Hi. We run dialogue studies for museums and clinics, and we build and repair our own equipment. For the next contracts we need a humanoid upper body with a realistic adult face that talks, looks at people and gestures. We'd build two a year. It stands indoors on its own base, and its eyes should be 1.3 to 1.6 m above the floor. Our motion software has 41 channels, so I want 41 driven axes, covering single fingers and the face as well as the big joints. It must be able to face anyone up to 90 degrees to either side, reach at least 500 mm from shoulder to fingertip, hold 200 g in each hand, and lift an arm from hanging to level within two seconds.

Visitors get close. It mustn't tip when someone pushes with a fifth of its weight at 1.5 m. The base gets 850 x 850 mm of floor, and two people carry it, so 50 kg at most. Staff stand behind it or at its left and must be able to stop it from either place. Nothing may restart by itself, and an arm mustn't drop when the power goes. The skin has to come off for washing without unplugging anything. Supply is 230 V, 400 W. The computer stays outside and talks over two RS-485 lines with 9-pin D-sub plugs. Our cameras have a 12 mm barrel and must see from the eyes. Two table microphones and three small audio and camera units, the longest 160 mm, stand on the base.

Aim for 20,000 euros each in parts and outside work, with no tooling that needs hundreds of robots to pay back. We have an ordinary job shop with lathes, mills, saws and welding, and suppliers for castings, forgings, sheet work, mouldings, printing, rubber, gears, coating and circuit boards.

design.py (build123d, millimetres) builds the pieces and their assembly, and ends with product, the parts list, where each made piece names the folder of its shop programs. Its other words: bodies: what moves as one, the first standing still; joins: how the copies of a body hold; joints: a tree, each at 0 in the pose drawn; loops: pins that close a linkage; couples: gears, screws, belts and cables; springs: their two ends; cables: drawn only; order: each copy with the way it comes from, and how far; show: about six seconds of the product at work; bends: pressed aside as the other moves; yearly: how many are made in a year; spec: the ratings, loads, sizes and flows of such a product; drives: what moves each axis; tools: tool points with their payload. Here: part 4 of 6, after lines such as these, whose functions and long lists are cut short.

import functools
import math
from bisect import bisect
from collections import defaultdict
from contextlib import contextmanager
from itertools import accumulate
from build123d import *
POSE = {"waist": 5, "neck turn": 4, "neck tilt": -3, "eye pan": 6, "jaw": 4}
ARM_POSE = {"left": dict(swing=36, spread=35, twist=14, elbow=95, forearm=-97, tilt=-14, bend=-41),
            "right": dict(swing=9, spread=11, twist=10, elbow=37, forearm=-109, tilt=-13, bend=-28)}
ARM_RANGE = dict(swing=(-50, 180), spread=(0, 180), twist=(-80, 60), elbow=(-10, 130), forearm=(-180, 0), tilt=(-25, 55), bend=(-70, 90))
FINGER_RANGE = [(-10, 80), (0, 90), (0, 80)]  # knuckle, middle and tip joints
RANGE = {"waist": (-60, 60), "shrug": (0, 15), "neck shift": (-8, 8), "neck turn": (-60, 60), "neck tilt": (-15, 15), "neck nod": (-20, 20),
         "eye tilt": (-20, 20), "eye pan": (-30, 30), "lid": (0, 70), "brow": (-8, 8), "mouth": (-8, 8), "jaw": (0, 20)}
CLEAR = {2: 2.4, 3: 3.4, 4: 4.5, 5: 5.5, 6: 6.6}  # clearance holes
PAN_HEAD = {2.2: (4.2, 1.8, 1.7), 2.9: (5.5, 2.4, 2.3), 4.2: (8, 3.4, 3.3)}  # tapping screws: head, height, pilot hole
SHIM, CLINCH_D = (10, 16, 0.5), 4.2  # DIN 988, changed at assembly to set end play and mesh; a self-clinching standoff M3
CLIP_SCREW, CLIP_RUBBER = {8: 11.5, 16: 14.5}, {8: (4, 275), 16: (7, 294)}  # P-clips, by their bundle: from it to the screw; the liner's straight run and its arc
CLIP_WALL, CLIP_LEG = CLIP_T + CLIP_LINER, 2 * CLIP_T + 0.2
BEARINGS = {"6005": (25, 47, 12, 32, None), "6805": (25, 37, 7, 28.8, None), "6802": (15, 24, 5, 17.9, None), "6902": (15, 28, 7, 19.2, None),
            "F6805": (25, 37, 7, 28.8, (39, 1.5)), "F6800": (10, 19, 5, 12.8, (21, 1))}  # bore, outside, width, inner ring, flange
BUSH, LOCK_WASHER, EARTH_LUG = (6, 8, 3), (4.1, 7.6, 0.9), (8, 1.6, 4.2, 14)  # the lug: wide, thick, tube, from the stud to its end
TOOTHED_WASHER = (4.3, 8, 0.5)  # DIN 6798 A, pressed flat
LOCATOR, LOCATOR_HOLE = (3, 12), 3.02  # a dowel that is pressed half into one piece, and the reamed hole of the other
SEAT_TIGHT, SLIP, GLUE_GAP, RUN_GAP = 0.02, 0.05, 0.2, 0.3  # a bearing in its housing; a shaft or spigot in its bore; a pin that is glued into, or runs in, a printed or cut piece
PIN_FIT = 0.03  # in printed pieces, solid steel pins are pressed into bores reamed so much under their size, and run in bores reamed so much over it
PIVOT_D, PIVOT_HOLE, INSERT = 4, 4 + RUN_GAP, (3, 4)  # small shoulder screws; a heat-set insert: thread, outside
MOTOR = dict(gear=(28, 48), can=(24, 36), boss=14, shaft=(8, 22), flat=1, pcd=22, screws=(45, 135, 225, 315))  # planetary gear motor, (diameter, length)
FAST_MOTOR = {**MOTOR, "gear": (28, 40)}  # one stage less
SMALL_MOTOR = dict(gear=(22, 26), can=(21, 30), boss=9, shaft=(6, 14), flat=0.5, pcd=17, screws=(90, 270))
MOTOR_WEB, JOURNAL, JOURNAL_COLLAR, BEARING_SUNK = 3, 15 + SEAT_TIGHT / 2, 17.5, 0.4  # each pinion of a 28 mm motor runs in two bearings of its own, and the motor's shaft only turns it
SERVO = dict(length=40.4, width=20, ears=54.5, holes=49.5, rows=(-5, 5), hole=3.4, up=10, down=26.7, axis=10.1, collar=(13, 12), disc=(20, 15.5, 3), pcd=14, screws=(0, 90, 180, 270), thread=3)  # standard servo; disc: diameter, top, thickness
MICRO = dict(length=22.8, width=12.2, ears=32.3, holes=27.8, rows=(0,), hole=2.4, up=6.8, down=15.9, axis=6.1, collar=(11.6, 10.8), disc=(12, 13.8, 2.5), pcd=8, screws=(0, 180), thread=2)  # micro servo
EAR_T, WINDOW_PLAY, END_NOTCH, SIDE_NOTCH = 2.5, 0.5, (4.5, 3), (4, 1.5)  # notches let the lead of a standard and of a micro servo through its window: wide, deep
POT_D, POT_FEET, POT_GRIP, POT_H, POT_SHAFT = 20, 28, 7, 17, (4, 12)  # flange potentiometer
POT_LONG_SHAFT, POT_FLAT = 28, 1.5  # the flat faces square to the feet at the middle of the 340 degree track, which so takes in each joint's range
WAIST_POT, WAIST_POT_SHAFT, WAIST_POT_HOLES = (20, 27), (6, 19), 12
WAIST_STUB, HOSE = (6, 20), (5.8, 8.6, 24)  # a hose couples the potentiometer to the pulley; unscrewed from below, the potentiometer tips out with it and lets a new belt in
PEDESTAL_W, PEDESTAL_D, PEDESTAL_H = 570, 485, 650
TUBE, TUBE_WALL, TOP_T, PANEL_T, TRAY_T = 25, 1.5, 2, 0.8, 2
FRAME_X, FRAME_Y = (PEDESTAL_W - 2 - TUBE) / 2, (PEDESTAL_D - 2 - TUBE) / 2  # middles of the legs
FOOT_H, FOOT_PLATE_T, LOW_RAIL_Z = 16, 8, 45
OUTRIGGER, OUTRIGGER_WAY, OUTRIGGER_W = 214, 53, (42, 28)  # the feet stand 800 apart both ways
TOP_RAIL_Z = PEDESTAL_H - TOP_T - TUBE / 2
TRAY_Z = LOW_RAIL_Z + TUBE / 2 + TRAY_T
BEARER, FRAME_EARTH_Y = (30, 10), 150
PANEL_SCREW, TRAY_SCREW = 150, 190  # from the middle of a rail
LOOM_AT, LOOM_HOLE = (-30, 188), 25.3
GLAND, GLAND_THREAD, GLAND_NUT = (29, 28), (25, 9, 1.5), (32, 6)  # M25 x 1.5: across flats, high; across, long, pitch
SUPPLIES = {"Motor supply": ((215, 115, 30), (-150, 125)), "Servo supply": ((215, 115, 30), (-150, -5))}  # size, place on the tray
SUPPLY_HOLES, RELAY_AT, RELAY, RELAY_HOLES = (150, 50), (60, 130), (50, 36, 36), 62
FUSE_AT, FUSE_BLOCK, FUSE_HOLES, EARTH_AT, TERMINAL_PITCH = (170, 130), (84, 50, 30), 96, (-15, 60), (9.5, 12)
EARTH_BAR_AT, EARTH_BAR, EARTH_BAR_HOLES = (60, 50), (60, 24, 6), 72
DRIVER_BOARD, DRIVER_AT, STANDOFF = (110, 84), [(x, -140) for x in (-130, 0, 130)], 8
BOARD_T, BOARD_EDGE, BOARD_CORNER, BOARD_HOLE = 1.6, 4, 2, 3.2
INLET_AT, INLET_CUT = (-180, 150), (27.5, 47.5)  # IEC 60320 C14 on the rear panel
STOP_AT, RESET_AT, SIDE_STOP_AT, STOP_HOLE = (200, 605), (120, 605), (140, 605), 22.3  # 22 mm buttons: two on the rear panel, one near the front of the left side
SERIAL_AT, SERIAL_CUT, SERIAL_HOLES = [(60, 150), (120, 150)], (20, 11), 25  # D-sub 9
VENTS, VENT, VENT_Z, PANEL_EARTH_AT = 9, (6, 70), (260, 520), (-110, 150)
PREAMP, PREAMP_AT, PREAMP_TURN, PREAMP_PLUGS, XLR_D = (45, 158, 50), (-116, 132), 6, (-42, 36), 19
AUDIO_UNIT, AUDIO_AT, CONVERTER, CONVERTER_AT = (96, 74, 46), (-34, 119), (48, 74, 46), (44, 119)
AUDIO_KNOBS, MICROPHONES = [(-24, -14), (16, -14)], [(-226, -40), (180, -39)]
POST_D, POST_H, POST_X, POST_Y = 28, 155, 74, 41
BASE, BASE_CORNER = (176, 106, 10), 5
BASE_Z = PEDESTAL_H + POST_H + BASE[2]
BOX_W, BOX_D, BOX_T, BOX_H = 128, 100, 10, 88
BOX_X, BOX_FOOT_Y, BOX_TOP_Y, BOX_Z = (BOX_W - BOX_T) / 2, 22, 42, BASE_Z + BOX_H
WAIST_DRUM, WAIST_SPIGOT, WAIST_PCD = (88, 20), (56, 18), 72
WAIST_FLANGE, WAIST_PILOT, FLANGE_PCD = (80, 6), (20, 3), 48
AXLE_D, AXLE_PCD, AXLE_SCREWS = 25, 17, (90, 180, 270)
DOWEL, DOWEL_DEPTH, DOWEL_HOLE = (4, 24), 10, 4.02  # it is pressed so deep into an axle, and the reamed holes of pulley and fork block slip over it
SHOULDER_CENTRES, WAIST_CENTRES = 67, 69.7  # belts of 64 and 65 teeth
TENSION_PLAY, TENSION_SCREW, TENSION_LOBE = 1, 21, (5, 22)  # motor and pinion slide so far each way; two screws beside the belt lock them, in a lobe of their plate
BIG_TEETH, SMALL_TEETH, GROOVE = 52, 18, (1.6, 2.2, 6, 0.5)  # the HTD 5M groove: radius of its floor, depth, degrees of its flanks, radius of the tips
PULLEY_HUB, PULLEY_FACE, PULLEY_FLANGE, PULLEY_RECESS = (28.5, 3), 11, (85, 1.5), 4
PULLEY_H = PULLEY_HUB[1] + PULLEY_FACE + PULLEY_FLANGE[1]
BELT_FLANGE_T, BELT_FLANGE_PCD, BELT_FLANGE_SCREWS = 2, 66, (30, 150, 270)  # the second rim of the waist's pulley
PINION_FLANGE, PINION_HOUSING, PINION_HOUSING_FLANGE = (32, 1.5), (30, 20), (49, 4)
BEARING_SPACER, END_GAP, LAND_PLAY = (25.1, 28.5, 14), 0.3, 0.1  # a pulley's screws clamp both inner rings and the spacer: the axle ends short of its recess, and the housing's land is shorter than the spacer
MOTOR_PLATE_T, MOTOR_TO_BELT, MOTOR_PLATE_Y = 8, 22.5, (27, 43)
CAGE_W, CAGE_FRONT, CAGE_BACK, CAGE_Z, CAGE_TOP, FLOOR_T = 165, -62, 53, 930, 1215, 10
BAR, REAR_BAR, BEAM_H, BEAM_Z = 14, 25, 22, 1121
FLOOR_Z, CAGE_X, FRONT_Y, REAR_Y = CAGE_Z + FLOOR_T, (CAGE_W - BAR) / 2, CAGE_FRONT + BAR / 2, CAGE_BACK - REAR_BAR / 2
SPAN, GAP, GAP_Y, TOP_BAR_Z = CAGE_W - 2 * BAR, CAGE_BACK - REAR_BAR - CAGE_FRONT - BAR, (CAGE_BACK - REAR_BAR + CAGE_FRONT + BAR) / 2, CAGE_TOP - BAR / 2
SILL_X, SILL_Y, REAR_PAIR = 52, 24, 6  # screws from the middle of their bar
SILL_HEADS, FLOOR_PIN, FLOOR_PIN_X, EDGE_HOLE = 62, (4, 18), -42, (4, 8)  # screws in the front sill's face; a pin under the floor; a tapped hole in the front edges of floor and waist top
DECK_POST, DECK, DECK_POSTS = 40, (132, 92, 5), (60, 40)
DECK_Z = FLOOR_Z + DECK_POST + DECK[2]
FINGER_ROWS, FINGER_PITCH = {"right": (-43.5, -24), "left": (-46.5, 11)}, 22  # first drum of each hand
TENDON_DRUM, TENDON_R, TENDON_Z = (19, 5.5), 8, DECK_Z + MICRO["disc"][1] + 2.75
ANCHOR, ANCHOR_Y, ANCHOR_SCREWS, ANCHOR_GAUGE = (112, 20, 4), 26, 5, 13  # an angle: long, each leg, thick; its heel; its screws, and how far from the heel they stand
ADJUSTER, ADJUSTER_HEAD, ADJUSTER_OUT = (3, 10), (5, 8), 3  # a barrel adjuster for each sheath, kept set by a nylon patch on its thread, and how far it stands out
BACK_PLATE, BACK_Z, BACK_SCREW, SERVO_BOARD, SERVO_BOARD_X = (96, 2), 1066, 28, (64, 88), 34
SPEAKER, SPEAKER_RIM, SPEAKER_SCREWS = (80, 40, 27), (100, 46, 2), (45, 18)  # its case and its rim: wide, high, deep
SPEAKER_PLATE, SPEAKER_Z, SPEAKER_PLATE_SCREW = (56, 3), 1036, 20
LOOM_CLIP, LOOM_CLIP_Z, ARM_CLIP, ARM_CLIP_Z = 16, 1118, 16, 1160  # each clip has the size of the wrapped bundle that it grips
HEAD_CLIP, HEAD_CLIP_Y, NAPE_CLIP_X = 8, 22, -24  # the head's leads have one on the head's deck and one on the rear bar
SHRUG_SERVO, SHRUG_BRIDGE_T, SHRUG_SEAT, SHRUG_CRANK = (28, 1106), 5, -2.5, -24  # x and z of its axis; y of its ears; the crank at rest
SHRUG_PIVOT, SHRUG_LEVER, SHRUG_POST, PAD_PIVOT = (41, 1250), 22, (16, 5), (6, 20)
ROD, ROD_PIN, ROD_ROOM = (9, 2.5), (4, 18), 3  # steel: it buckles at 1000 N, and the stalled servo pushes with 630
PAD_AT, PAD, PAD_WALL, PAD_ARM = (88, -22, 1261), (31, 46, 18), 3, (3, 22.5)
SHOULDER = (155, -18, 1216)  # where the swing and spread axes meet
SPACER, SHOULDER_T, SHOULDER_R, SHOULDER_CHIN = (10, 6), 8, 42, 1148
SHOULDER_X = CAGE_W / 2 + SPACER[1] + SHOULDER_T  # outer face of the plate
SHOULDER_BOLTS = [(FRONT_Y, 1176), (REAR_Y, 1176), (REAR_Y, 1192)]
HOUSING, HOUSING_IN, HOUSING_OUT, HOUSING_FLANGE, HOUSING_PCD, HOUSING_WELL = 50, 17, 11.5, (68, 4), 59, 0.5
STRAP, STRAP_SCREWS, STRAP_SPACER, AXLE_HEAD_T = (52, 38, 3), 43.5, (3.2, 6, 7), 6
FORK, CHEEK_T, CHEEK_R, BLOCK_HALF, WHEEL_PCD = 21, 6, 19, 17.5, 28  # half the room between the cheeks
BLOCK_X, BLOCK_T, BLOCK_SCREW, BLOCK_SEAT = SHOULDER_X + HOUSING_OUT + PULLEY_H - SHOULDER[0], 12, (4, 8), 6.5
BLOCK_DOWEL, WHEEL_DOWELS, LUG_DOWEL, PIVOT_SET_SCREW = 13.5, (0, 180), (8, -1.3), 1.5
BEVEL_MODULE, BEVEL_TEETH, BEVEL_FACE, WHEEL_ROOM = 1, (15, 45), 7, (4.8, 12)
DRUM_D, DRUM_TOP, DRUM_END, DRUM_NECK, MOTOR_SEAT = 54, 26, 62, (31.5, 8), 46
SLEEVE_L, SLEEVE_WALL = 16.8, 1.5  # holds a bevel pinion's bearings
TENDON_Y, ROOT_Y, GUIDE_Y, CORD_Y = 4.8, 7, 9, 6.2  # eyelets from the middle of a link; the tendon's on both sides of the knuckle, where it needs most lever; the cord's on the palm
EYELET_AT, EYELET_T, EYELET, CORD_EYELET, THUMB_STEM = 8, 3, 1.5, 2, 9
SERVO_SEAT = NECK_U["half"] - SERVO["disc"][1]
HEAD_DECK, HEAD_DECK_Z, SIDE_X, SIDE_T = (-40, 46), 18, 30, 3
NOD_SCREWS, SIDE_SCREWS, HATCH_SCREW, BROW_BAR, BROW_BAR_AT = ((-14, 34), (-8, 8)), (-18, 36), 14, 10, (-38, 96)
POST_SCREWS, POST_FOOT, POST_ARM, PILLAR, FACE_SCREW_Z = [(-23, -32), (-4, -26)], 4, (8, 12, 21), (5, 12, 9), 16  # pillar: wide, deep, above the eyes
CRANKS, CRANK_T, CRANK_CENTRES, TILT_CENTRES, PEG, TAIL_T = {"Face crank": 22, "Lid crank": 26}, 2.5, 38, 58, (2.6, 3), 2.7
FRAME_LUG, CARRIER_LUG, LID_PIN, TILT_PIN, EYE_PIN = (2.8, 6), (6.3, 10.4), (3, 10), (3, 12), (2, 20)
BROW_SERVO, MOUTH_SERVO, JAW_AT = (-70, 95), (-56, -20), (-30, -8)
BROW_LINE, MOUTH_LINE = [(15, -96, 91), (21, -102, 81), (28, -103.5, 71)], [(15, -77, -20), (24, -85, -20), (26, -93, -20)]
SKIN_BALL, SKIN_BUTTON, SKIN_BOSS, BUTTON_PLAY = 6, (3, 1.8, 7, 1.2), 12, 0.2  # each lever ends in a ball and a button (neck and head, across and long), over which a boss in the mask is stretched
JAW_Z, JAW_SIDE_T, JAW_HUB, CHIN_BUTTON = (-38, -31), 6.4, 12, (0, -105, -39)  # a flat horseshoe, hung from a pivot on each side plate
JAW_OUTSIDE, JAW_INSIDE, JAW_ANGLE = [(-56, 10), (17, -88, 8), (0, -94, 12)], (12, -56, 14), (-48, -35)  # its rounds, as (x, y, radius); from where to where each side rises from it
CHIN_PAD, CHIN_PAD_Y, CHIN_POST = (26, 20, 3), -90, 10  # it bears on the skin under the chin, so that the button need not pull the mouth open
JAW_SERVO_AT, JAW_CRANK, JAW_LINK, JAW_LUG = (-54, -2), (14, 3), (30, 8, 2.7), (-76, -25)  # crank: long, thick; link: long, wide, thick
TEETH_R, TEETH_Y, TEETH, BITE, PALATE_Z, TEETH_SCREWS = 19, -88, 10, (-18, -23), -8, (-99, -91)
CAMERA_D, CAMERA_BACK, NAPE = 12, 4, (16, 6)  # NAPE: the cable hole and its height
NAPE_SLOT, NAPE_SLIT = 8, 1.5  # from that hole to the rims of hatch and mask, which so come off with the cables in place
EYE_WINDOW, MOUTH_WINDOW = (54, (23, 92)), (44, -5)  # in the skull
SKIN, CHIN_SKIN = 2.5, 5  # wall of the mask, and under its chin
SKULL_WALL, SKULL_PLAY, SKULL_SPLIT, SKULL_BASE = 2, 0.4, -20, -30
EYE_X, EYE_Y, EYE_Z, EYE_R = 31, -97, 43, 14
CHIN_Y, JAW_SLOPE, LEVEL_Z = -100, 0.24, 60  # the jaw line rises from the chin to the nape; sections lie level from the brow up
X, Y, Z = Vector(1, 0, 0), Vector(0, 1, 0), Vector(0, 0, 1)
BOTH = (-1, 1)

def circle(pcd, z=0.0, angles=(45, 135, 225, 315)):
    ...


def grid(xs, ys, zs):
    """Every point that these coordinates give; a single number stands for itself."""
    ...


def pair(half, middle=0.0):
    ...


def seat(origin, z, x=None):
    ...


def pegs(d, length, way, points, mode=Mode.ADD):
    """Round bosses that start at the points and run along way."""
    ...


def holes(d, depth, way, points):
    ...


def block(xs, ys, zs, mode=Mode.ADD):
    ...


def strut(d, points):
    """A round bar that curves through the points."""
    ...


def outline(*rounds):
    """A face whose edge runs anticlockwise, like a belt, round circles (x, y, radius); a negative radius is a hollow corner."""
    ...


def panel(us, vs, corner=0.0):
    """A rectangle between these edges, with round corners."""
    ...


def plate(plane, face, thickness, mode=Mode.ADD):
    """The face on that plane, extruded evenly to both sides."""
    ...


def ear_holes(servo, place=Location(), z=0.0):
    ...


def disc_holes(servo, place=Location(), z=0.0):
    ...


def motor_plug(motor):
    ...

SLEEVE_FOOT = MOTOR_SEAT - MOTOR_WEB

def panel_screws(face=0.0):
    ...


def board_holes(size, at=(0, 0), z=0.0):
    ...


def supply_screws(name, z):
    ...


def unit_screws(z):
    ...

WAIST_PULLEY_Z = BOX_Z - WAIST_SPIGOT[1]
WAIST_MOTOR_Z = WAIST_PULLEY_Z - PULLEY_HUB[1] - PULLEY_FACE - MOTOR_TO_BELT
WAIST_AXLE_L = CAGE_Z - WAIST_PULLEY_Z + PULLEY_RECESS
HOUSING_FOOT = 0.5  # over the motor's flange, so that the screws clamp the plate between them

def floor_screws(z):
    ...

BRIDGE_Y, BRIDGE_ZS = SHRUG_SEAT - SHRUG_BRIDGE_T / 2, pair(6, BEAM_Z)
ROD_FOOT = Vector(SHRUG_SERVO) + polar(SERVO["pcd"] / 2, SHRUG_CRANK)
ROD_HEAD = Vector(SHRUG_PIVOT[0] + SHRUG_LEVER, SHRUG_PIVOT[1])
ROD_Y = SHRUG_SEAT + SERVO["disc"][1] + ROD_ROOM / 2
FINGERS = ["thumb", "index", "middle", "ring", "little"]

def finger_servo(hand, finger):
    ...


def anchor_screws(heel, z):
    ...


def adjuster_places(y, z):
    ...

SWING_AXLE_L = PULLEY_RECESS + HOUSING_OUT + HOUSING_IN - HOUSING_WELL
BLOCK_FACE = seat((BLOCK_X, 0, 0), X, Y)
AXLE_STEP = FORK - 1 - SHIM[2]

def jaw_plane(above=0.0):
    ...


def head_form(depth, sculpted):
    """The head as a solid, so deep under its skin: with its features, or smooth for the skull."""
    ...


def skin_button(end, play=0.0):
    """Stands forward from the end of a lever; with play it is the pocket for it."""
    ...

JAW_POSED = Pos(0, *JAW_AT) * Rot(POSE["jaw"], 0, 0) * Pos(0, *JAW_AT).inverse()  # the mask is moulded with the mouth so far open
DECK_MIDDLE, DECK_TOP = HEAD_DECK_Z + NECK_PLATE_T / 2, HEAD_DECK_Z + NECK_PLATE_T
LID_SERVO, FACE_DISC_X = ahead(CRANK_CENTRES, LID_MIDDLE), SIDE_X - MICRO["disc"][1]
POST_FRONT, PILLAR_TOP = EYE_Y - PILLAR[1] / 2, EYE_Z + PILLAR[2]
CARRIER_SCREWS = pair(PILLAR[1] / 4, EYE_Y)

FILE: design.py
def make_lid_carrier():
    """Bridges the pillar; its bores lie on the x axis."""
    top = PILLAR[2] + 2.5
    with BuildPart() as carrier:
        plate(Plane.YZ, outline((0, 0, 4), (PILLAR[1] / 2, top, 0), (-PILLAR[1] / 2, top, 0)), 2 * CARRIER_LUG[1])
        block(pair(CARRIER_LUG[0]), pair(PILLAR[1]), (-PILLAR[2], PILLAR[2]), Mode.SUBTRACT)
        holes(LID_PIN[0] - PIN_FIT, 2 * CARRIER_LUG[1], X, [(-CARRIER_LUG[1], 0, 0)])
        holes(CLEAR[2], 3, Z, grid(0, [y - EYE_Y for y in CARRIER_SCREWS], PILLAR[2]))
    return carrier.part


def make_skin_lever(axis, line):
    """A lever on a micro servo's disc, whose button takes the mask along."""
    button = skin_button(line[-1])
    with BuildPart() as lever:
        plate(Plane.YZ.offset(FACE_DISC_X - CRANK_T / 2), outline((*axis, MICRO["disc"][0] / 2 + 0.5), (*line[0][1:], 3)), CRANK_T)
        strut(5.4, line)
        pegs(7, 5, X, [Vector(line[0]) - X * 2.5])
        with Locations(line[-1]):
            Sphere(SKIN_BALL / 2)
        add(button)
        holes(CLEAR[2], CRANK_T, -X, disc_holes(MICRO, seat((FACE_DISC_X, *axis), -X, Y)))
    return lever.part


def make_brow_lever_left():
    return make_skin_lever(BROW_SERVO, BROW_LINE)


def make_brow_lever_right():
    return mirror(make_brow_lever_left(), Plane.YZ)


def make_mouth_lever_left():
    return make_skin_lever(MOUTH_SERVO, MOUTH_LINE)


def make_mouth_lever_right():
    return mirror(make_mouth_lever_left(), Plane.YZ)


def teeth_row(radius, root, edge):
    """An arch of teeth from their root to their biting edge."""
    tooth = panel((radius - 3, radius), pair(radius * math.pi / 2 / (TEETH + 1) - 0.15), 1)
    extrude([tooth.moved(Pos(0, TEETH_Y, root) * Rot(0, 0, -180 * (k + 1) / (TEETH + 1))) for k in range(TEETH)], edge - root, dir=Z)


def palate(radius, z0, z1):
    with Locations((0, TEETH_Y, (z0 + z1) / 2)):
        Cylinder(radius + 0.3, abs(z1 - z0))
    block(pair(radius + 1), (TEETH_Y + 1, TEETH_Y + radius + 1), (z0, z1), Mode.SUBTRACT)


def make_upper_teeth():
    with BuildPart() as teeth:
        palate(TEETH_R, PALATE_Z - 2, PALATE_Z)
        teeth_row(TEETH_R, PALATE_Z - 2, BITE[0])
        holes(CLEAR[2], 2, -Z, grid(0, TEETH_SCREWS, PALATE_Z))
    return teeth.part


JAW_SERVO = seat((SERVO_SEAT + EAR_T, *JAW_SERVO_AT), -X, -Y)
JAW_LINK_X = JAW_SERVO.position.X - MICRO["disc"][1] - JAW_CRANK[1]  # the faces of crank and lug that the link lies on


def make_jaw():
    """A link pushes it down in the middle."""
    (low, top), gum, inner, (front, back), (wide, deep, t) = JAW_Z, BITE[1] - 7, SIDE_X + SIDE_T + RUN_GAP, JAW_ANGLE, CHIN_PAD
    outer, button, ((cheek_y, cheek_r), corner, chin), (x, y, r) = inner + JAW_SIDE_T, skin_button(CHIN_BUTTON), JAW_OUTSIDE, JAW_INSIDE
    half = [corner, (outer - cheek_r, cheek_y, cheek_r), (outer, back, 0), (inner - 3, back, 0), (x, y, -r)]
    sole = Plane(JAW_POSED.inverse() * jaw_plane(CHIN_SKIN).location * Pos(0, CHIN_PAD_Y - CHIN_Y))
    with BuildPart() as jaw:
        with BuildSketch(sole):
            Ellipse(wide / 2, deep / 2)
        extrude(amount=t)
        fillet(jaw.edges().filter_by(GeomType.ELLIPSE), t / 3)
        palate(TEETH_R - 1, gum - 2, gum)
        teeth_row(TEETH_R - 1, gum, BITE[1])
        pegs(CHIN_POST, low - sole.origin.Z + 1, sole.z_dir, [sole.offset(t / 2).origin])
        plate(Plane.XY.offset((low + top) / 2), outline(chin, *half, *[(-u, v, w) for u, v, w in half[::-1]]), top - low)
        for side in BOTH:
            plate(Plane.YZ.offset(side * (inner + outer) / 2), outline((*JAW_AT, JAW_HUB / 2), (front + 6, top + 12, 3), (front, top, 0), (front, low, 0), (back, low, 0)), JAW_SIDE_T)
        plate(Plane.YZ.offset(JAW_LINK_X + 3), outline((*JAW_LUG, 4.5), (JAW_LUG[0] - 7, top - 2, 0), (JAW_LUG[0] + 5, top - 2, 0)), 6)
        pegs(SKIN_BALL, CHIN_POST, Y, [Vector(CHIN_BUTTON) - Y * (SKIN_BALL / 2 - BUTTON_PLAY)])
        add(button)
        holes(PIVOT_HOLE, 2 * outer, X, [(-outer, *JAW_AT)])
        holes(INSERT[1], 6, X, [(JAW_LINK_X, *JAW_LUG)])
    return jaw.part


def make_jaw_crank():
    length, t = JAW_CRANK
    with BuildPart() as crank:
        plate(Plane.XY.offset(t / 2), outline((0, 0, MICRO["disc"][0] / 2 + 1.5), (length, 0, 4)), t)
        holes(CLEAR[2], t, Z, disc_holes(MICRO))
        holes(3, t, Z, [(length, 0, 0)])
    return crank.part


def make_jaw_link():
    length, wide, t = JAW_LINK
    with BuildPart() as link:
        plate(Plane.XY, outline((0, 0, wide / 2), (length, 0, wide / 2)), t)
        with Locations((0, 0), (length, 0)):
            Hole(PIVOT_HOLE / 2)
    return link.part


def jaw_linkage(degrees):
    """With the jaw so far open: the crank and the link, as vectors of y and z, and how many degrees the crank turns for one of the jaw."""
    lever = (Vector(JAW_LUG) - Vector(JAW_AT)).rotate(Axis.Z, degrees)
    span = Vector(JAW_AT) + lever - Vector(JAW_SERVO_AT)
    apart = math.acos((JAW_CRANK[0] ** 2 + span.length ** 2 - JAW_LINK[0] ** 2) / (2 * JAW_CRANK[0] * span.length))
    crank = span.normalized().rotate(Axis.Z, -math.degrees(apart)) * JAW_CRANK[0]
    link = span - crank
    return crank, link, lever.cross(link).Z / crank.cross(link).Z


def skull_shell(ys, bosses):
    """The part of the skull between these planes, with bosses (diameter, start, way) that run out to its wall."""
    outside, inside = head_form(SKIN + SKULL_PLAY, False), head_form(SKIN + SKULL_PLAY + SKULL_WALL, False)
    block(pair(100), ys, (SKULL_BASE - 10, 160))
    add(inside, mode=Mode.SUBTRACT)
    extrude(Plane(Pos(0, CHIN_Y, SKULL_BASE + 3) * Rot(7, 0, 0)) * panel(pair(120), pair(250)), -30, mode=Mode.SUBTRACT)
    for d, start, way in bosses:
        pegs(d, 80, way, [start])
    add(outside, mode=Mode.INTERSECT)


BROW_BOSS, NOSE_SEAT = Vector(0, BROW_BAR_AT[0] - BROW_BAR / 2, BROW_BAR_AT[1]), POST_FRONT - 5


def make_skull():
    with BuildPart() as skull:
        skull_shell((-130, SKULL_SPLIT), [(8, BROW_BOSS, -Y), (10, (0, POST_FRONT, FACE_SCREW_Z), -Y)])
        extrude(Plane.XZ.offset(60) * panel(pair(EYE_WINDOW[0]), EYE_WINDOW[1], 8), 70, dir=-Y, mode=Mode.SUBTRACT)
        extrude(Plane.XZ.offset(60) * panel(pair(MOUTH_WINDOW[0]), (-60, MOUTH_WINDOW[1]), 6), 70, dir=-Y, mode=Mode.SUBTRACT)
        holes(PAN_HEAD[2.9][2], 12, -Y, [BROW_BOSS])
        holes(CLEAR[3], 20, -Y, [(0, POST_FRONT, FACE_SCREW_Z)])
        holes(6, 20, -Y, [(0, NOSE_SEAT, FACE_SCREW_Z)])
    return skull.part


def hatch_screws(out):
    return grid(pair(HATCH_SCREW), HEAD_DECK[1] + out, DECK_MIDDLE)


def make_skull_hatch():
    with BuildPart() as hatch:
        skull_shell((SKULL_SPLIT + 0.3, 100), [(10, p, Y) for p in hatch_screws(0)])
        holes(CLEAR[3], 3, Y, hatch_screws(0))
        holes(6.2, 50, Y, hatch_screws(3))
        holes(NAPE[0], 100, Y, [(0, 0, NAPE[1])])
        block(pair(NAPE_SLOT / 2), (0, 100), (SKULL_BASE, NAPE[1]), Mode.SUBTRACT)
    return hatch.part


# ======== Layout: where each copy lies, on which body, and when it goes in
# Every screw that goes into metal on a moving body is set with thread locker.
PLACES, BODIES, STEPS = defaultdict(list), defaultdict(list), [[]]
JOINS, JOINTS, COUPLES, LOOPS, DRIVES, BENDS, HOOKED, TOOLS, CABLES = [], [], [], [], [], [], [], [], []
FRAMES, SOCKETS, FITTED_SPRINGS = {}, {}, {}
FLIPS = {"Shoulder plate": 0, "Fork block": 2, "Trunk guide": 2, "Arm lug": 0, "Forearm end": 0, "Forearm plate": 0, "Wrist frame": 0, "Wrist board": 0, "Palm right": 0, "First phalanx": 0, "Second phalanx": 0, "Fingertip": 0,
         "Shoulder pad right": 0, "Side plate right": 0, "Brow lever right": 0, "Mouth lever right": 0, "Eyelid right": 0}  # the axis that a mirrored copy turns over, where it isn't y
GEAR_MOTORS = {"Gear motor": (MOTOR, 3, 180), "Slow gear motor": (MOTOR, 3, 130), "Fast gear motor": (FAST_MOTOR, 2, 270), "Small gear motor": (SMALL_MOTOR, 1, 260)}  # N m and degrees a second
SERVOS = {"Servo": (SERVO, 1.5, 4.4, 300), "Micro servo": (MICRO, 0.3, 0.6, 500)}  # rated and peak N m, degrees a second
EFFICIENCY, OVERLOAD, PAYLOAD = 0.94, 1.5, 0.2  # each bridge limits its own motor's current to that overload
SHEATH_FRICTION, SHEATH_BENDS = 0.055, 1050  # a UHMWPE tendon in a PTFE liner; degrees from the chest to the palm


def listed(vector):
    return [round(v, 4) for v in vector]


class Frame:
    """A frame on a rigid body. The right side is laid out like the left, and mirrored in a plane."""

    def __init__(self, body, place=Location(), mirror=None):
        self.body, self.place, self.mirror = body, place, mirror
        self.hand = "right" if mirror else "left"

    def __mul__(self, place):
        return Frame(self.body, self.place * place, self.mirror)

    def side(self, hand):
        return Frame(self.body, self.place, Plane(self.place * Plane.YZ.location) if hand == "right" else None)

    def point(self, *at):
        p = (self.place * Pos(Vector(*at))).position
        return p - self.mirror.z_dir * 2 * (p - self.mirror.origin).dot(self.mirror.z_dir) if self.mirror else p

    def way(self, along):
        return self.point(along) - self.point()

    def at(self, *at):
        return self.body, self.point(*at)

    def turned(self, axis, angle):
        return self * Location((0, 0, 0), axis, angle)

    def hinge(self, name, axis, angle=0, limits=None):
        """A joint at the origin, standing at that angle; gives the frame of the body that it moves."""
        joint = {"name": name, "type": "hinge", "on": self.body, "moves": name, "at": listed(self.point()), "axis": listed(self.way(-axis if self.mirror else axis))}
        JOINTS.append({**joint, "range": [round(v - angle, 2) for v in limits]} if limits else joint)
        FRAMES[name] = Frame(name, self.turned(axis, angle).place, self.mirror)
        return FRAMES[name]

    def put(self, name):
        axes = [self.way(a) for a in (X, Y, Z)]
        if self.mirror:
            axes[FLIPS.get(name, 1)] *= -1
        PLACES[name].append(seat(self.point(), axes[2], axes[0]))
        BODIES[self.body].append(f"{name}-{len(PLACES[name])}")
        return BODIES[self.body][-1]

    def step(self, copies, way=None, travel=0, beyond=None):
        """They come from that way; beyond is a further move, out of the frame round them."""
        if beyond:
            STEPS[-1].append({"put": copies, "path": [listed(self.way(way * travel)), listed(self.way(beyond))]})
        else:
            STEPS[-1].append({"put": copies, "from": listed(self.way(way)), "travel": travel} if way else {"put": copies})

    def fit(self, name, way=None, travel=0, beyond=None):
        copy = self.put(name)
        self.step([copy], way, travel, beyond)
        return copy

    def fit_all(self, name, way, travel, points, beyond=None):
        """Copies at the points, with their z against the way that they go in."""
        self.step([(self * seat(p, -way)).put(name) for p in points], -way, travel, beyond)

    def screws(self, kind, d, length, way, points, beyond=None):
        self.fit_all(f"{kind} screw {'' if kind == 'Tapping' else 'M'}{d}x{length}", way, length + 1, points, beyond)

    def pin(self, size, holder, join="press"):
        """A dowel that goes in along z, until its near end is at the origin."""
        copy = self.fit("Dowel {}x{}".format(*size), -Z, size[1] + 0.8)
        JOINS.append([copy, holder, join])
        return copy

    @contextmanager
    def bench(self, name, way, travel, beyond=None):
        """What is built aside, and then goes in as one."""
        STEPS.append([])
        yield
        steps = STEPS.pop()
        STEPS[-1].append({"group": name, "steps": steps})
        self.step([f"@{name}"], way, travel, beyond)


def bearing(size, outer, inner, housing, way, travel=14):
    """Presses it into its housing; gives the inner ring."""
    rings = [outer.put(f"Bearing {size} outer"), inner.put(f"Bearing {size} inner")]
    outer.step(rings, way, travel)
    JOINS.append([rings[0], housing, "press"])
    return rings[1]


def press(shaft, *hubs):
    """A bearing's journal has the nominal size, and the ring's bore lies up to 0.01 under it: that light fit counts as a press too."""
    JOINS.extend([hub, shaft, "press"] for hub in hubs)


def bearing_pair(size, outer, inner, housing, apart, spacer=None):
    """One from each end of their housing, so far apart; the lower stands on z = 0. Gives the inner rings."""
    width = BEARINGS[size][2]
    lower = bearing(size, outer, inner, housing, -Z)
    if spacer:
        (inner * Pos(0, 0, width)).fit(spacer, Z, 2 * width + apart + 1)
    return lower, bearing(size, *(frame * Pos(0, 0, width + apart) for frame in (outer, inner)), housing, Z)


def locators(frame, way, points, holder):
    """Dowels that are pressed along that way into the holder, whose face the points lie on."""
    for p in points:
        (frame * seat(p - way * LOCATOR[1] / 2, way)).pin(LOCATOR, holder)


def potentiometer(feet, shaft, name, screw, set_screw, depth):
    """Stands on its feet. So deep under them, a set screw in the axle bears on the flat of its shaft."""
    feet.step([feet.put("Potentiometer"), shaft.put(name)], Z, POT_LONG_SHAFT + 2 if "Long" in name else POT_SHAFT[1] + 2)
    feet.screws("Cap", 3, screw, -Z, grid(pair(POT_FEET / 2), 0, POT_GRIP))
    shaft.fit_all(f"Set screw M3x{set_screw}", -X, 16, [(POT_FLAT + set_screw, 0, -depth)])
    SOCKETS[shaft.body, "potentiometer"] = feet * Pos(0, 0, POT_H)


def gear_motor(kind, joint, face, rotor, gearing, plug):
    """Its face lies at the origin of both frames. Gives its shaft."""
    size, torque, speed = GEAR_MOTORS[kind]
    case = face * Rot(0, 0, plug)
    parts = [face.put(f"{kind} head"), case.put(f"{kind} can"), rotor.put(f"{kind} shaft")]
    face.step(parts, -Z, 60)
    rated = round(torque * gearing * EFFICIENCY, 1)
    DRIVES.append({"joint": joint, "by": [parts[1], parts[2]], "rated": rated, "peak": round(rated * OVERLOAD, 1), "speed": round(speed / gearing)})
    SOCKETS[joint, "motor"] = case * seat(motor_plug(size), X, Y)
    return parts[2]


def motor_screws(face):
    face.screws("Sunk", 3, 8, -Z, circle(MOTOR["pcd"], MOTOR_WEB))


def flanged_motor(flange, kind, joint, face, rotor, gearing, plug):
    """Screwed to its flange on the bench, and then pushed into its pinion. Gives its shaft."""
    with face.bench(f"{joint} motor", -Z, MOTOR["shaft"][1] + 3, X * 60):
        shaft = gear_motor(kind, joint, face, rotor, gearing, plug)
        face.fit(flange, Z, MOTOR["shaft"][1] + 3)
        motor_screws(face)
    return shaft


def pinion_unit(holder, size, length, foot, rotor, name, place, way):
    """A pinion in two bearings, in a holder that stands on z = 0 of both frames. Gives the pinion.
    It is pressed into the first while a tube backs the inner ring through the empty seat; the second follows under a punch on both rings, with pinion and holder on a stepped anvil."""
    lower, upper = (Pos(0, 0, z) for z in (BEARING_SUNK, length - BEARING_SUNK - BEARINGS[size][2]))
    with foot.bench(f"{rotor.body} pinion", way, 2 * length):
        housing = foot.fit(holder)
        first = bearing(size, foot * upper, rotor * upper, housing, Z)
        pinion = (rotor * place).put(name)
        foot.step([pinion], Z, length + 2)
        press(pinion, first, bearing(size, foot * lower, rotor * lower, housing, -Z))
    return pinion


def on_flat(pinion, shaft):
    JOINS.append([pinion, shaft, "glue"])  # the flat carries the torque, and a retaining compound that lets go by hand takes up its play


def servo(kind, joint, ears, disc, screw, gearing=1.0, efficiency=1.0, hung=False, way=Z):
    """Its ears lie at the first frame; the second turns with its disc. A hung servo bears on the top of its ears."""
    size, rated, peak, speed = SERVOS[kind]
    parts = [ears.put(f"{kind} case"), disc.put(f"{kind} disc")]
    ears.step(parts, -Z if hung else way, size["down"] + 1)
    ears.screws(*screw, Z if hung else -Z, ear_holes(size, z=0 if hung else EAR_T))
    DRIVES.append({"joint": joint, "by": parts, "rated": round(rated * gearing * efficiency, 2), "peak": round(peak * gearing * efficiency, 2), "speed": round(speed / gearing)})
    SOCKETS[joint, "servo"] = ears, size
    return parts


def onto_disc(disc, size, kind, length, thickness):
    disc.screws(kind, size["thread"], length, -Z, disc_holes(size, z=size["disc"][1] + thickness))


def belt_pinion(kind, joint, plate_face, plug):
    """Motor and small pulley clamp their plate between them, with the large pulley's axis toward -x. Gives the rotor's body and the pulley.
    The two screws lie beside pulley and belt, where a straight driver reaches them: they are tightened last, with the belt drawn taut."""
    face, foot = plate_face * Pos(0, 0, -MOTOR_WEB), Pos(0, 0, MOTOR_WEB + HOUSING_FOOT)
    rotor = face.hinge(f"{joint} rotor", Z)
    pinion = pinion_unit("Pinion housing", "6802", PINION_HOUSING[1], face * foot, rotor * foot, "Small pulley", Pos(0, 0, BEARING_SUNK), Z)
    on_flat(pinion, flanged_motor("Motor flange", kind, joint, face, rotor, BIG_TEETH / SMALL_TEETH, plug))
    plate_face.screws("Cap", 4, 16, -Z, grid(0, pair(TENSION_SCREW), MOTOR_PLATE_T + PINION_HOUSING_FLANGE[1]))
    return rotor.body, pinion


def belt(name, plate_face, centres):
    return (plate_face * Pos(-centres, 0, MOTOR_TO_BELT + PULLEY_FACE / 2)).fit(name, Z, 20)


ROOT = Frame("pedestal", Rot(0, 0, 90))


def weld(piece, *others):
    JOINS.extend([piece, other, "weld"] for other in others)


def board(name, frame, size, sheet):
    """On four standoffs, which are clinched into the sheet under z = 0."""
    standoffs = [(frame * Pos(p)).put("Standoff M3x10") for p in board_holes(size, z=STANDOFF - 10)]
    frame.step(standoffs, -Z, 12)
    press(sheet, *standoffs)
    (frame * Pos(0, 0, STANDOFF)).fit(name, Z, 10)
    frame.screws("Cap", 3, 6, -Z, board_holes(size, z=STANDOFF + BOARD_T))
    return frame * Pos(0, 0, STANDOFF + BOARD_T)


def earth_stud(name, frame, sheet=None):
    """A toothed washer, a lug and a lock washer on the bare face at z = 0, under a screw; in a sheet, under the nut of a screw that comes through it."""
    (_, t, tube, length), teeth = EARTH_LUG, TOOTHED_WASHER[2]
    if sheet:
        frame.screws("Cap", 4, 10, Z, [(0, 0, -sheet)])
    for piece, z in (("Toothed washer", 0), ("Earth lug", teeth), ("Lock washer", teeth + t), ("Nut M4" if sheet else "Cap screw M4x8", teeth + t + LOCK_WASHER[2])):
        (frame * Pos(0, 0, z)).fit(piece, Z, 12)
    SOCKETS["earth", name] = frame * seat((length, 0, teeth + tube / 2), X, Y)


def lay_out_frame():
    corners, legs, rails, feet = [(sx, sy) for sx in BOTH for sy in BOTH], {}, {}, []
    top = (ROOT * Pos(0, 0, PEDESTAL_H - TOP_T / 2)).fit("Pedestal top")
    for sx, sy in corners:
        corner, outward = ROOT * Pos(sx * FRAME_X, sy * FRAME_Y), Rot(0, 0, sy * (90 - sx * (90 - OUTRIGGER_WAY)))
        legs[sx, sy] = (corner * Pos(0, 0, (FOOT_H + FOOT_PLATE_T + PEDESTAL_H - TOP_T) / 2)).fit("Leg", -Z, 30)
        weld((corner * Pos(0, 0, FOOT_H + FOOT_PLATE_T / 2) * outward).fit("Foot plate", -Z, 20), legs[sx, sy])
        feet.append(corner * outward * Pos(OUTRIGGER, 0, FOOT_H))
    for z in (TOP_RAIL_Z, LOW_RAIL_Z):
        for side in BOTH:
            rails[z, side] = (ROOT * seat((0, side * FRAME_Y, z), X, Y)).fit("Long rail", X * side, 40)
            short = (ROOT * seat((side * FRAME_X, 0, z), Y * -side, X * side)).fit("Short rail", X, 40)
            weld(rails[z, side], legs[-1, side], legs[1, side])
            weld(short, legs[side, -1], legs[side, 1])
            if z == TOP_RAIL_Z:
                weld(top, rails[z, side], short)
    for x in pair(POST_X):
        weld((ROOT * Pos(x, 0, PEDESTAL_H - TOP_T - BEARER[1] / 2)).fit("Bearer", -Z, 40), rails[TOP_RAIL_Z, -1], rails[TOP_RAIL_Z, 1])
    earth_stud("frame", ROOT * seat((-POST_X, FRAME_EARTH_Y, PEDESTAL_H - TOP_T - BEARER[1]), -Z, -Y))
    ROOT.step([foot.put("Levelling foot") for foot in feet], -Z, 30)
    ROOT.step([(foot * Pos(0, 0, FOOT_PLATE_T)).put("Thin nut M8") for foot in feet], Z, 15)
    (ROOT * Pos(*LOOM_AT, PEDESTAL_H)).fit("Cable gland", Z, 12)
    (ROOT * Pos(*LOOM_AT, PEDESTAL_H - TOP_T - GLAND_NUT[1])).fit("Gland nut", -Z, 12)
    (ROOT * Pos(0, (TUBE + PANEL_T) / 2 - FRAME_Y)).fit("Front panel", Y, 30)
    ROOT.screws("Tapping", 4.2, 9.5, -Y, panel_screws(TUBE / 2 + PANEL_T - FRAME_Y))
    earth_stud("front", ROOT * seat((PANEL_EARTH_AT[0], TUBE / 2 + PANEL_T - FRAME_Y, PANEL_EARTH_AT[1]), Y, X), PANEL_T)
    return top


def lay_out_tray():
    tray = ROOT * Pos(0, 0, TRAY_Z)
    with tray.bench("tray", Z, 8, X * PEDESTAL_W):
        sheet = tray.fit("Tray")
        for name, (_, at) in SUPPLIES.items():
            (tray * Pos(at)).fit(name, Z, 20)
            tray.screws("Cap", 4, 6, Z, supply_screws(name, -TRAY_T))
        for name, at in (("Stop relay", RELAY_AT), ("Fuse block", FUSE_AT), ("Earth bar", EARTH_BAR_AT)):
            (tray * Pos(at)).fit(name, Z, 20)
        tray.screws("Cap", 4, 10, -Z, unit_screws(3))
        tray.fit_all("Nut M4", Z, 8, unit_screws(-TRAY_T))
        earth_stud("tray", tray * Pos(EARTH_AT) * Rot(0, 0, 90), TRAY_T)
        for k, at in enumerate(DRIVER_AT):
            SOCKETS["driver", k] = board("Driver board", tray * Pos(at), DRIVER_BOARD, sheet)
    tray.screws("Tapping", 4.2, 9.5, -Z, grid(pair(FRAME_X), pair(TRAY_SCREW), 0))


REAR_FACE = FRAME_Y + TUBE / 2 + PANEL_T


def on_rear(at):
    return ROOT * seat((at[0], REAR_FACE, at[1]), Y, -X)


SIDE_FRAMES = {hand: ROOT * Rot(0, 0, angle) * Pos(0, FRAME_X + (TUBE + PANEL_T) / 2) for hand, angle in (("right", 90), ("left", -90))}
SIDE_STOP = SIDE_FRAMES["left"] * seat((SIDE_STOP_AT[0], PANEL_T / 2, SIDE_STOP_AT[1]), Y, -X)


def panel_button(name, frame):
    frame.fit(name, Z, 45)
    (frame * Pos(0, 0, -PANEL_T - 6)).fit("Stop button nut", -Z, 40)


def lay_out_panels():
    with ROOT.bench("rear panel", Y, 60):
        rear = (ROOT * Pos(0, REAR_FACE - PANEL_T / 2)).fit("Rear panel")
        JOINS.append([on_rear(INLET_AT).fit("Mains inlet", Z, 30), rear, "snap"])
        earth_stud("rear", on_rear(PANEL_EARTH_AT) * seat((0, 0, -PANEL_T), -Z, X), PANEL_T)
        panel_button("Stop button", on_rear(STOP_AT))
        panel_button("Reset button", on_rear(RESET_AT))
        for at in SERIAL_AT:
            on_rear(at).fit("Serial socket", Z, 15)
            on_rear(at).screws("Cap", 3, 6, -Z, grid(pair(SERIAL_HOLES / 2), 0, 1))
            on_rear(at).fit_all("Nut M3", Z, 6, grid(pair(SERIAL_HOLES / 2), 0, -PANEL_T))
    ROOT.screws("Tapping", 4.2, 9.5, -Y, panel_screws(REAR_FACE))
    for hand, side in SIDE_FRAMES.items():
        with side.bench(f"{hand} panel", Y, 60):
            side.fit("Stop panel" if hand == "left" else "Side panel")
            if hand == "left":
                panel_button("Stop button", SIDE_STOP)
            earth_stud(hand, side * seat((PANEL_EARTH_AT[0], -PANEL_T / 2, PANEL_EARTH_AT[1]), -Y, X), PANEL_T)
        side.screws("Tapping", 4.2, 9.5, -Y, panel_screws(PANEL_T / 2))


PREAMP_FRAME = ROOT * Pos(*PREAMP_AT, PEDESTAL_H) * Rot(0, 0, PREAMP_TURN)
PLUG_FRAMES = [PREAMP_FRAME * seat((-PREAMP[0] / 2, y, 4 + PREAMP[2] / 2), -X, Y) for y in PREAMP_PLUGS]


def lay_out_audio(top):
    preamplifier = PREAMP_FRAME.fit("Preamplifier", Y, 200)
    JOINS.append([preamplifier, top, "rests"])
    for plug in PLUG_FRAMES:
        JOINS.append([plug.fit("Microphone plug", Z, 15), preamplifier, "press"])  # an XLR plug latches
    for name, at in (("Audio unit", AUDIO_AT), ("Converter", CONVERTER_AT), *(("Microphone", at) for at in MICROPHONES)):
        JOINS.append([(ROOT * Pos(*at, PEDESTAL_H)).fit(name, Z, 30), top, "rests"])


def lay_out_waist():
    chest, posts = ROOT.hinge("waist", Z, POSE["waist"], RANGE["waist"]), grid(pair(POST_X), pair(POST_Y), PEDESTAL_H)
    ROOT.fit_all("Post", -Z, 20, posts)
    ROOT.fit_all("Cap screw M6x25", Z, 60, [p - Z * (TOP_T + BEARER[1]) for p in posts], Y * PEDESTAL_D)
    with ROOT.bench("waist box", Z, 30):
        base = ROOT * Pos(0, 0, BASE_Z)
        base.fit("Base plate")
        base.step([(base * Pos(x, 0)).put("Waist cheek") for x in pair(BOX_X)], Z, 20)
        base.screws("Sunk", 5, 20, Z, grid(pair(BOX_X), pair(BOX_FOOT_Y), -BASE[2]))
        sensor = [base.put("Waist potentiometer"), (chest * Pos(0, 0, BASE_Z + WAIST_POT[1] - 8)).put("Waist potentiometer shaft")]
        base.step(sensor, Z, 20)
        hose = (chest * Pos(0, 0, BASE_Z + WAIST_POT[1] + 2)).fit("Coupling hose", Z, 15)
        base.screws("Sunk", 3, 16, Z, grid(pair(WAIST_POT_HOLES / 2), 0, -BASE[2]))
        (ROOT * Pos(0, 0, WAIST_MOTOR_Z)).fit("Waist motor plate", Y, 40)
        for side in BOTH:
            ROOT.screws("Cap", 4, 20, X * -side, grid(side * BOX_W / 2, MOTOR_PLATE_Y, WAIST_MOTOR_Z + MOTOR_PLATE_T / 2))
    ROOT.screws("Sunk", 6, 25, -Z, [p + Z * (BASE_Z - PEDESTAL_H) for p in posts])
    drive = ROOT * seat((0, WAIST_CENTRES, WAIST_MOTOR_Z), Z, Y)
    rotor, pinion = belt_pinion("Slow gear motor", "waist", drive, 0)
    with ROOT.bench("waist bearing", Z, 50):
        top = ROOT * Pos(0, 0, BOX_Z)
        top.fit("Waist top")
        drum = top.fit("Waist drum", Z, 25)
        top.screws("Cap", 5, 20, Z, circle(WAIST_PCD, -BOX_T))
        rings = bearing_pair("6005", *(frame * Pos(0, 0, WAIST_PULLEY_Z) for frame in (ROOT, chest)), drum, BEARING_SPACER[2], "Bearing spacer")
        axle = doweled_axle("Waist axle", chest * Pos(0, 0, WAIST_PULLEY_Z - PULLEY_RECESS), WAIST_AXLE_L)
        press(axle, *rings)
        hub = chest * seat((0, 0, WAIST_PULLEY_Z), -Z, X)
        with hub.bench("waist pulley", Z, 20):  # the belt goes on between its two rims before the column is closed
            pulley, rim = hub.fit("Large pulley"), hub * Pos(0, 0, PULLEY_HUB[1])
            COUPLES.append({"follows": rotor, "drive": "waist", "between": [pinion, pulley], "belt": belt("Waist belt", drive, WAIST_CENTRES)})
            rim.fit("Belt flange", -Z, 10)
            rim.screws("Button", 3, 6, Z, circle(BELT_FLANGE_PCD, -BELT_FLANGE_T, BELT_FLANGE_SCREWS))
        hub.screws("Cap", 4, 20, -Z, circle(AXLE_PCD, PULLEY_H, AXLE_SCREWS))
        stub = (hub * seat((0, 0, PULLEY_H + WAIST_STUB[1] / 2), -Z)).pin(WAIST_STUB, pulley, "glue")  # with retaining compound
    press(hose, sensor[1], stub)
    top.screws("Cap", 5, 20, -Z, grid(pair(BOX_X), pair(BOX_TOP_Y), 0))
    SOCKETS["waist", "potentiometer"] = base * seat((0, WAIST_POT[0] / 2, 10), Y)
    return chest


def doweled_axle(name, end, length):
    """The pulley's dowel is pressed in on the bench, with the axle's head on the anvil; then both pass through the bearings. Gives the axle."""
    proud = DOWEL[1] - DOWEL_DEPTH
    with end.bench(f"{end.body} axle", Z, length + proud):
        axle = end.fit(name)
        (end * Pos(AXLE_PCD / 2, 0, -proud)).pin(DOWEL, axle)
    return axle


ADJUSTER_Y = ANCHOR_Y + ANCHOR[2] + ADJUSTER_OUT

def lay_out_chest(chest):
    floor = chest * Pos(0, 0, FLOOR_Z)
    with chest.bench("cage", Z, 20):
        plate_copy = (chest * Pos(0, 0, CAGE_Z)).fit("Cage floor")
        (floor * Pos(FLOOR_PIN_X, FRONT_Y, -FLOOR_PIN[1] - 2)).pin(FLOOR_PIN, plate_copy)
        for name, y in (("Front upright", FRONT_Y), ("Rear upright", REAR_Y), ("Side sill", GAP_Y)):
            floor.step([(floor * Pos(x, y)).put(name) for x in pair(CAGE_X)], Z, 20)
        (floor * Pos(0, FRONT_Y)).fit("Front sill", Z, 20)
        chest.screws("Sunk", 5, 20, Z, floor_screws(CAGE_Z))
        floor.screws("Button", 4, 10, Y, grid(pair(SILL_HEADS), CAGE_FRONT, BAR / 2))
        for name, y in (("Front bar", FRONT_Y), ("Rear bar", REAR_Y)):
            (chest * Pos(0, y, TOP_BAR_Z)).fit(name, Z, 20)
        for side in BOTH:
            chest.screws("Cap", 4, 25, X * -side, grid(side * CAGE_W / 2, (FRONT_Y, *pair(REAR_PAIR, REAR_Y)), TOP_BAR_Z))
            (chest * Pos(side * CAGE_X, GAP_Y, BEAM_Z)).fit("Side beam", X * side, 20)
        chest.screws("Sunk", 4, 25, Y, grid(pair(CAGE_X), CAGE_FRONT, BEAM_Z))
        chest.screws("Sunk", 4, 35, -Y, grid(pair(CAGE_X), CAGE_BACK, BEAM_Z))
    floor.screws("Cap", 5, 16, -Z, circle(FLANGE_PCD))
    floor.fit_all("Deck post", -Z, 25, grid(pair(DECK_POSTS[0]), pair(DECK_POSTS[1]), 0), Y * 120)
    deck = chest * Pos(0, 0, DECK_Z)
    with deck.bench("finger deck", Y, 120):
        deck.fit("Finger deck")
        for hand in FINGER_ROWS:
            for finger in FINGERS:
                ears = deck * finger_servo(hand, finger)
                disc = ears.hinge(f"{hand} {finger} drum", -Z)
                servo("Micro servo", f"{hand} {finger}", ears, disc, ("Cap", 2, 6), drum_turns(), knuckle_share())
                (disc * Pos(0, 0, MICRO["disc"][1])).fit("Tendon drum", Z, 10)
                onto_disc(disc, MICRO, "Cap", 8, TENDON_DRUM[1])
        (deck * Pos(0, ANCHOR_Y)).fit("Sheath anchor", Z, 10)
        deck.screws("Cap", 4, 10, -Z, anchor_screws(ANCHOR_Y, ANCHOR[2]))
        chest.fit_all("Barrel adjuster", -Y, ADJUSTER[1], adjuster_places(ADJUSTER_Y, TENDON_Z))
    for y in pair(DECK_POSTS[1]):
        deck.screws("Cap", 4, 12, -Z, grid(pair(DECK_POSTS[0]), y, 0), Y * y)


def tendon_span(joint, angle):
    """The tendon's length between the eyelets on both sides of the knuckle (0) or the middle joint (1)."""
    before, after = (TENDON_Y, TENDON_Y) if joint else (GUIDE_Y, ROOT_Y)
    return (Vector(-after, -EYELET_AT).rotate(Axis.Z, -angle) - Vector(-before, EYELET_AT)).length


def drum_turns():
    """Degrees of the drum for each degree of the knuckle: a whole fist takes 26 mm of tendon, or 189 of the servo's 270 degrees."""
    stroke = sum(tendon_span(joint, low) - tendon_span(joint, high) for joint, (low, high) in enumerate(FINGER_RANGE[:2]))
    return round(math.degrees(stroke / TENDON_R) / (FINGER_RANGE[0][1] - FINGER_RANGE[0][0]), 2)


def knuckle_share():
    """What the sheath lets through, and the straight knuckle's share of the tendon's work: it gets 14 N on a lever of 8 mm, and the fingertip presses with 1.2 N."""
    lever = math.degrees(tendon_span(0, -0.5) - tendon_span(0, 0.5))
    return math.exp(-SHEATH_FRICTION * math.radians(SHEATH_BENDS)) * lever / TENDON_R / drum_turns()


def pivot_screw(frame, shoulder, d=PIVOT_D):
    """Its shoulder stands on z = 0."""
    return frame.fit(f"Shoulder screw {d}x{shoulder}", Z, shoulder + d + 1)


def insert(frame, length, holder):
    press(frame.fit(f"Insert M3x{length}", Z, length + 2), holder)  # it is melted in


def cable_clip(frame, d):
    """It lies on z = 0, with its screw at +x. Gives the top of its legs there."""
    frame.step([frame.put(f"Clip {d} {part}") for part in ("band", "liner")], Z, 10)
    return frame * Pos(CLIP_SCREW[d], 0, CLIP_LEG)


def lay_out_shrug(chest):
    (x, z), cranks = SHRUG_SERVO, {}
    with chest.bench("shrug drive", -Y, 90):
        (chest * Pos(0, BRIDGE_Y, 0)).fit("Shrug bridge")
        for hand in ARM_POSE:
            ears = chest.side(hand) * seat((x, SHRUG_SEAT, z), Y, Z)
            cranks[hand] = ears.hinge(f"{hand} shrug crank", -Z, SHRUG_CRANK - 90)
            servo("Servo", f"{hand} shrug", ears, cranks[hand], ("Cap", 3, 8), SHRUG_LEVER / (SERVO["pcd"] / 2), EFFICIENCY)
    for hand, crank in cranks.items():
        side, foot = chest.side(hand), crank * Pos(SERVO["pcd"] / 2, 0, SERVO["disc"][1])
        side.screws("Cap", 3, 20, -X, grid(CAGE_W / 2, BRIDGE_Y, BRIDGE_ZS))
        pivot = side * Pos(SHRUG_PIVOT[0], 0, SHRUG_PIVOT[1])
        face = REAR_Y - REAR_BAR / 2 - SHRUG_POST[1]
        (pivot * Pos(0, face + SHRUG_POST[1] / 2)).fit("Shrug post", -Y, 10)
        side.screws("Cap", 3, 12, Y, grid(pair(4, SHRUG_PIVOT[0]), face, TOP_BAR_Z))
        slope = ROD_HEAD - ROD_FOOT
        rod = Frame(crank.body, side.place, side.mirror) * seat((ROD_FOOT.X, ROD_Y, ROD_FOOT.Y), Y, (slope.X, 0, slope.Y))
        rod = rod.hinge(f"{hand} shrug rod", Z)
        pad = pivot.hinge(f"{hand} shrug", -Y, 0, RANGE["shrug"])
        head = pad * seat((SHRUG_LEVER, ROD_Y, 0), -Y)
        with rod.bench(f"{hand} pad", X, 160):
            fork = pad.fit(f"Shoulder pad {hand}")
            rod.fit("Shrug rod", -X, 15)
            (pad * seat((SHRUG_LEVER, PAD_ARM[1], 0), -Y)).pin(ROD_PIN, fork)
        pivot_screw(pivot * seat((0, face, 0), -Y), PAD_PIVOT[1], PAD_PIVOT[0])
        pivot_screw(foot, ROD_ROOM)
        LOOPS.append({"between": [rod.body, pad.body], "at": listed(head.point()), "axis": listed(head.way(Z))})


def lay_out_back(chest):
    back = chest * Pos(0, CAGE_BACK + BACK_PLATE[1] / 2, BACK_Z)
    with back.bench("servo boards", Y, 30):
        sheet, clip = back.fit("Back plate"), back * seat((0, BACK_PLATE[1] / 2, LOOM_CLIP_Z - BACK_Z), Y, X)
        legs = cable_clip(clip, LOOM_CLIP)
        legs.fit("Nut M5", X, 12)
        legs.screws("Cap", 5, 10, Z, [(0, 0, -CLIP_LEG - BACK_PLATE[1])])
        for name, x in zip(("head", "arms"), pair(SERVO_BOARD_X)):
            SOCKETS["servo board", name] = board("Servo board", back * seat((x, -BACK_PLATE[1] / 2, 0), -Y, X), SERVO_BOARD, sheet)
    back.screws("Cap", 4, 8, -Y, grid(pair(CAGE_X), BACK_PLATE[1] / 2, pair(BACK_SCREW)))
    cable_clip(chest * NAPE_CLIP_AT, HEAD_CLIP).screws("Cap", 5, 8, -Z, [(0, 0, 0)])


def lay_out_speaker(chest):
    front = chest * Pos(0, CAGE_FRONT - SPEAKER_PLATE[1] / 2, SPEAKER_Z)
    face = front * seat((0, -SPEAKER_PLATE[1] / 2, 0), -Y, X)
    with front.bench("loudspeaker", -Y, 50):
        front.fit("Speaker plate")
        face.fit("Loudspeaker", Z, 35)
        face.screws("Button", 3, 6, -Z, grid(pair(SPEAKER_SCREWS[0]), pair(SPEAKER_SCREWS[1]), SPEAKER_RIM[2]))
    front.screws("Button", 4, 10, Y, grid(pair(CAGE_X), -SPEAKER_PLATE[1] / 2, pair(SPEAKER_PLATE_SCREW)))
    SOCKETS["loudspeaker", "back"] = face * seat((0, 0, -SPEAKER[2]), -Z, X)


def lay_out_shoulder(side, pose):
    """Gives the frame of the fork, about the shoulder's centre, and its block."""
    centre, hand = side * Pos(SHOULDER), side.hand
    fork = centre.hinge(f"{hand} swing", -X, pose["swing"], ARM_RANGE["swing"])
    face, turning = (frame * seat((SHOULDER_X - SHOULDER[0], 0, 0), X, Y) for frame in (centre, fork))
    bolts = [Vector(SHOULDER_X, y, z) for y, z in SHOULDER_BOLTS]
    side.fit_all("Spacer", -X, 10, [p - X * (SHOULDER_T + SPACER[1]) for p in bolts])
    with face.bench(f"{hand} shoulder", Z, 70):
        (centre * Pos(SHOULDER_X - SHOULDER_T / 2 - SHOULDER[0], 0)).fit("Shoulder plate")
        housing = face.fit("Shoulder housing", Z, 30)
        face.screws("Cap", 4, 12, -Z, circle(HOUSING_PCD, HOUSING_FLANGE[1]))
        rings = bearing_pair("6805", *(frame * Pos(0, 0, HOUSING_WELL - HOUSING_IN) for frame in (face, turning)), housing, BEARING_SPACER[2], "Bearing spacer")
        axle = doweled_axle("Shoulder axle", turning * seat((0, 0, HOUSING_OUT + PULLEY_RECESS), -Z, X), SWING_AXLE_L + AXLE_HEAD_T)
        press(axle, *rings)
        strap = -HOUSING_IN - STRAP_SPACER[2] - STRAP[2]
        face.fit_all("Strap spacer", Z, 10, grid(0, pair(STRAP_SCREWS / 2), -HOUSING_IN))
        (face * Pos(0, 0, strap + STRAP[2] / 2)).fit("Sensor strap", -Z, 10)
        face.screws("Cap", 3, 16, Z, grid(0, pair(STRAP_SCREWS / 2), strap))
        potentiometer(*(frame * seat((0, 0, strap), -Z, X) for frame in (face, turning)), "Potentiometer shaft", 10, 12, HOUSING_WELL - HOUSING_IN - AXLE_HEAD_T / 2 - strap)
        drive, hub = face * seat((0, -SHOULDER_CENTRES, -SHOULDER_T), Z, -Y), turning * Pos(0, 0, HOUSING_OUT)
        rotor, pinion = belt_pinion("Gear motor", fork.body, drive, 90)
        loop = belt("Shoulder belt", drive, SHOULDER_CENTRES)
        COUPLES.append({"follows": rotor, "drive": fork.body, "between": [pinion, hub.fit("Large pulley", Z, 20)], "belt": loop})
        root = fork.fit("Fork block", X, 10)
        (fork * BLOCK_FACE).screws("Cap", 4, 25, -Z, circle(AXLE_PCD, BLOCK_SEAT, AXLE_SCREWS))
    side.screws("Cap", 5, 35, -X, bolts)
    for bolt in bolts:
        side.fit_all("Nut M5", X, 8, [bolt - X * (SHOULDER_T + SPACER[1] + BAR)], Y * bolt.Y)
    cable_clip(side * seat((CAGE_X, CAGE_BACK, ARM_CLIP_Z), Y, -Z), ARM_CLIP).screws("Cap", 5, 10, -Z, [(0, 0, 0)])
    return fork, root


def bevel_cheek(fixed, moving, name, root, fixings, length, geared=None):
    """One cheek of a bevel joint, with its bearing, doweled to its root; a geared one has the wheel of that name. Gives the inner ring, and the wheel."""
    side, wheel, face = (1 if geared else -1), None, fixed * seat((0, 0, 0), Y, -Z)
    with fixed.bench(f"{moving.body} {name.lower()}", X if geared else -Y, 50):
        plate_copy = (fixed * Pos(0, side * (FORK + CHEEK_T / 2))).fit(name)
        ring = bearing("F6800", *(frame * seat((0, side * (FORK - 1), 0), Y * side, X) for frame in (fixed, moving)), plate_copy, -Z)
        if geared:
            wheel = face.fit(geared, -Z, 10)
            locators(face, -Z, circle(WHEEL_PCD, FORK, WHEEL_DOWELS), wheel)
            face.screws("Cap", 3, 12, -Z, circle(WHEEL_PCD, FORK + CHEEK_T))
    locators(fixed, Y * -side, fixings(side * FORK)[1], root)
    fixed.screws("Cap", 4, length, Y * -side, fixings(side * (FORK + CHEEK_T))[0])
    return ring, wheel


BEVEL_RATIO = BEVEL_TEETH[1] / BEVEL_TEETH[0]


def bevel_rotor(moving, angle):
    """Gives the frames of the motor's face in the limb, and of its rotor."""
    face = moving * Pos(0, 0, -MOTOR_SEAT)
    return face, face.hinge(f"{moving.body} rotor", Z, BEVEL_RATIO * angle - 180 / BEVEL_TEETH[0] + 90)


def bevel_pinion(sleeve, size, face, rotor, wheel, way):
    """It walks round the wheel."""
    foot = Pos(0, 0, MOTOR_WEB)
    pinion = pinion_unit(sleeve, size, SLEEVE_L, face * foot, rotor * foot, "Bevel pinion", seat((0, 0, SLEEVE_FOOT), -Z, X), way)
    COUPLES.append({"follows": rotor.body, "drive": face.body, "ratio": BEVEL_RATIO, "between": [pinion, wheel]})
    return pinion


def pivot_axle(limb, lug, key):
    """Pressed into the lug, with its set screw toward the key's side and a shim on each journal."""
    axle = (limb * seat((0, 0, 0), Y, key)).fit("Pivot axle", Z, 20)
    press(axle, lug)
    for side in BOTH:
        limb.fit_all("Shim", Y * -side, 8, [(0, side * AXLE_STEP, 0)])
    return axle


def bevel_sensor(fixed, moving, key):
    feet = (0, FORK + CHEEK_T, 0)
    potentiometer(fixed * seat(feet, Y, X), moving * seat(feet, Y, key), "Long potentiometer shaft", 12, 4, FORK + CHEEK_T - PIVOT_SET_SCREW)


def spindle(name, fixed, moving, housing, thickness):
    """In two flanged bearings, under a circlip; the housing's lower face is z = 0. Like a pinion, it is pressed into the first before the second goes in."""
    lower, upper = seat((0, 0, -1), Z, X), seat((0, 0, thickness + 1), -Z, X)
    first = bearing("F6800", fixed * lower, moving * lower, housing, -Z)
    copy = moving.fit(name, -Z, thickness + 6)
    press(copy, first, bearing("F6800", fixed * upper, moving * upper, housing, -Z))
    (moving * Pos(0, 0, thickness + 1)).fit("Shim", Z, 6)
    JOINS.append([(moving * Pos(0, 0, thickness + 1 + SHIM[2])).fit("Circlip", Z, 6), copy, "snap"])
    return copy


def mesh_phase(teeth, mates, toward, angle):
    """How far a spur gear is turned, whose mate is turned by the angle and sees it in that direction."""
    return toward + 180 + 180 / teeth - (angle - toward) * mates / teeth


def bearing_angle(vector):
    x, y, *_ = vector
    return math.degrees(math.atan2(y, x))
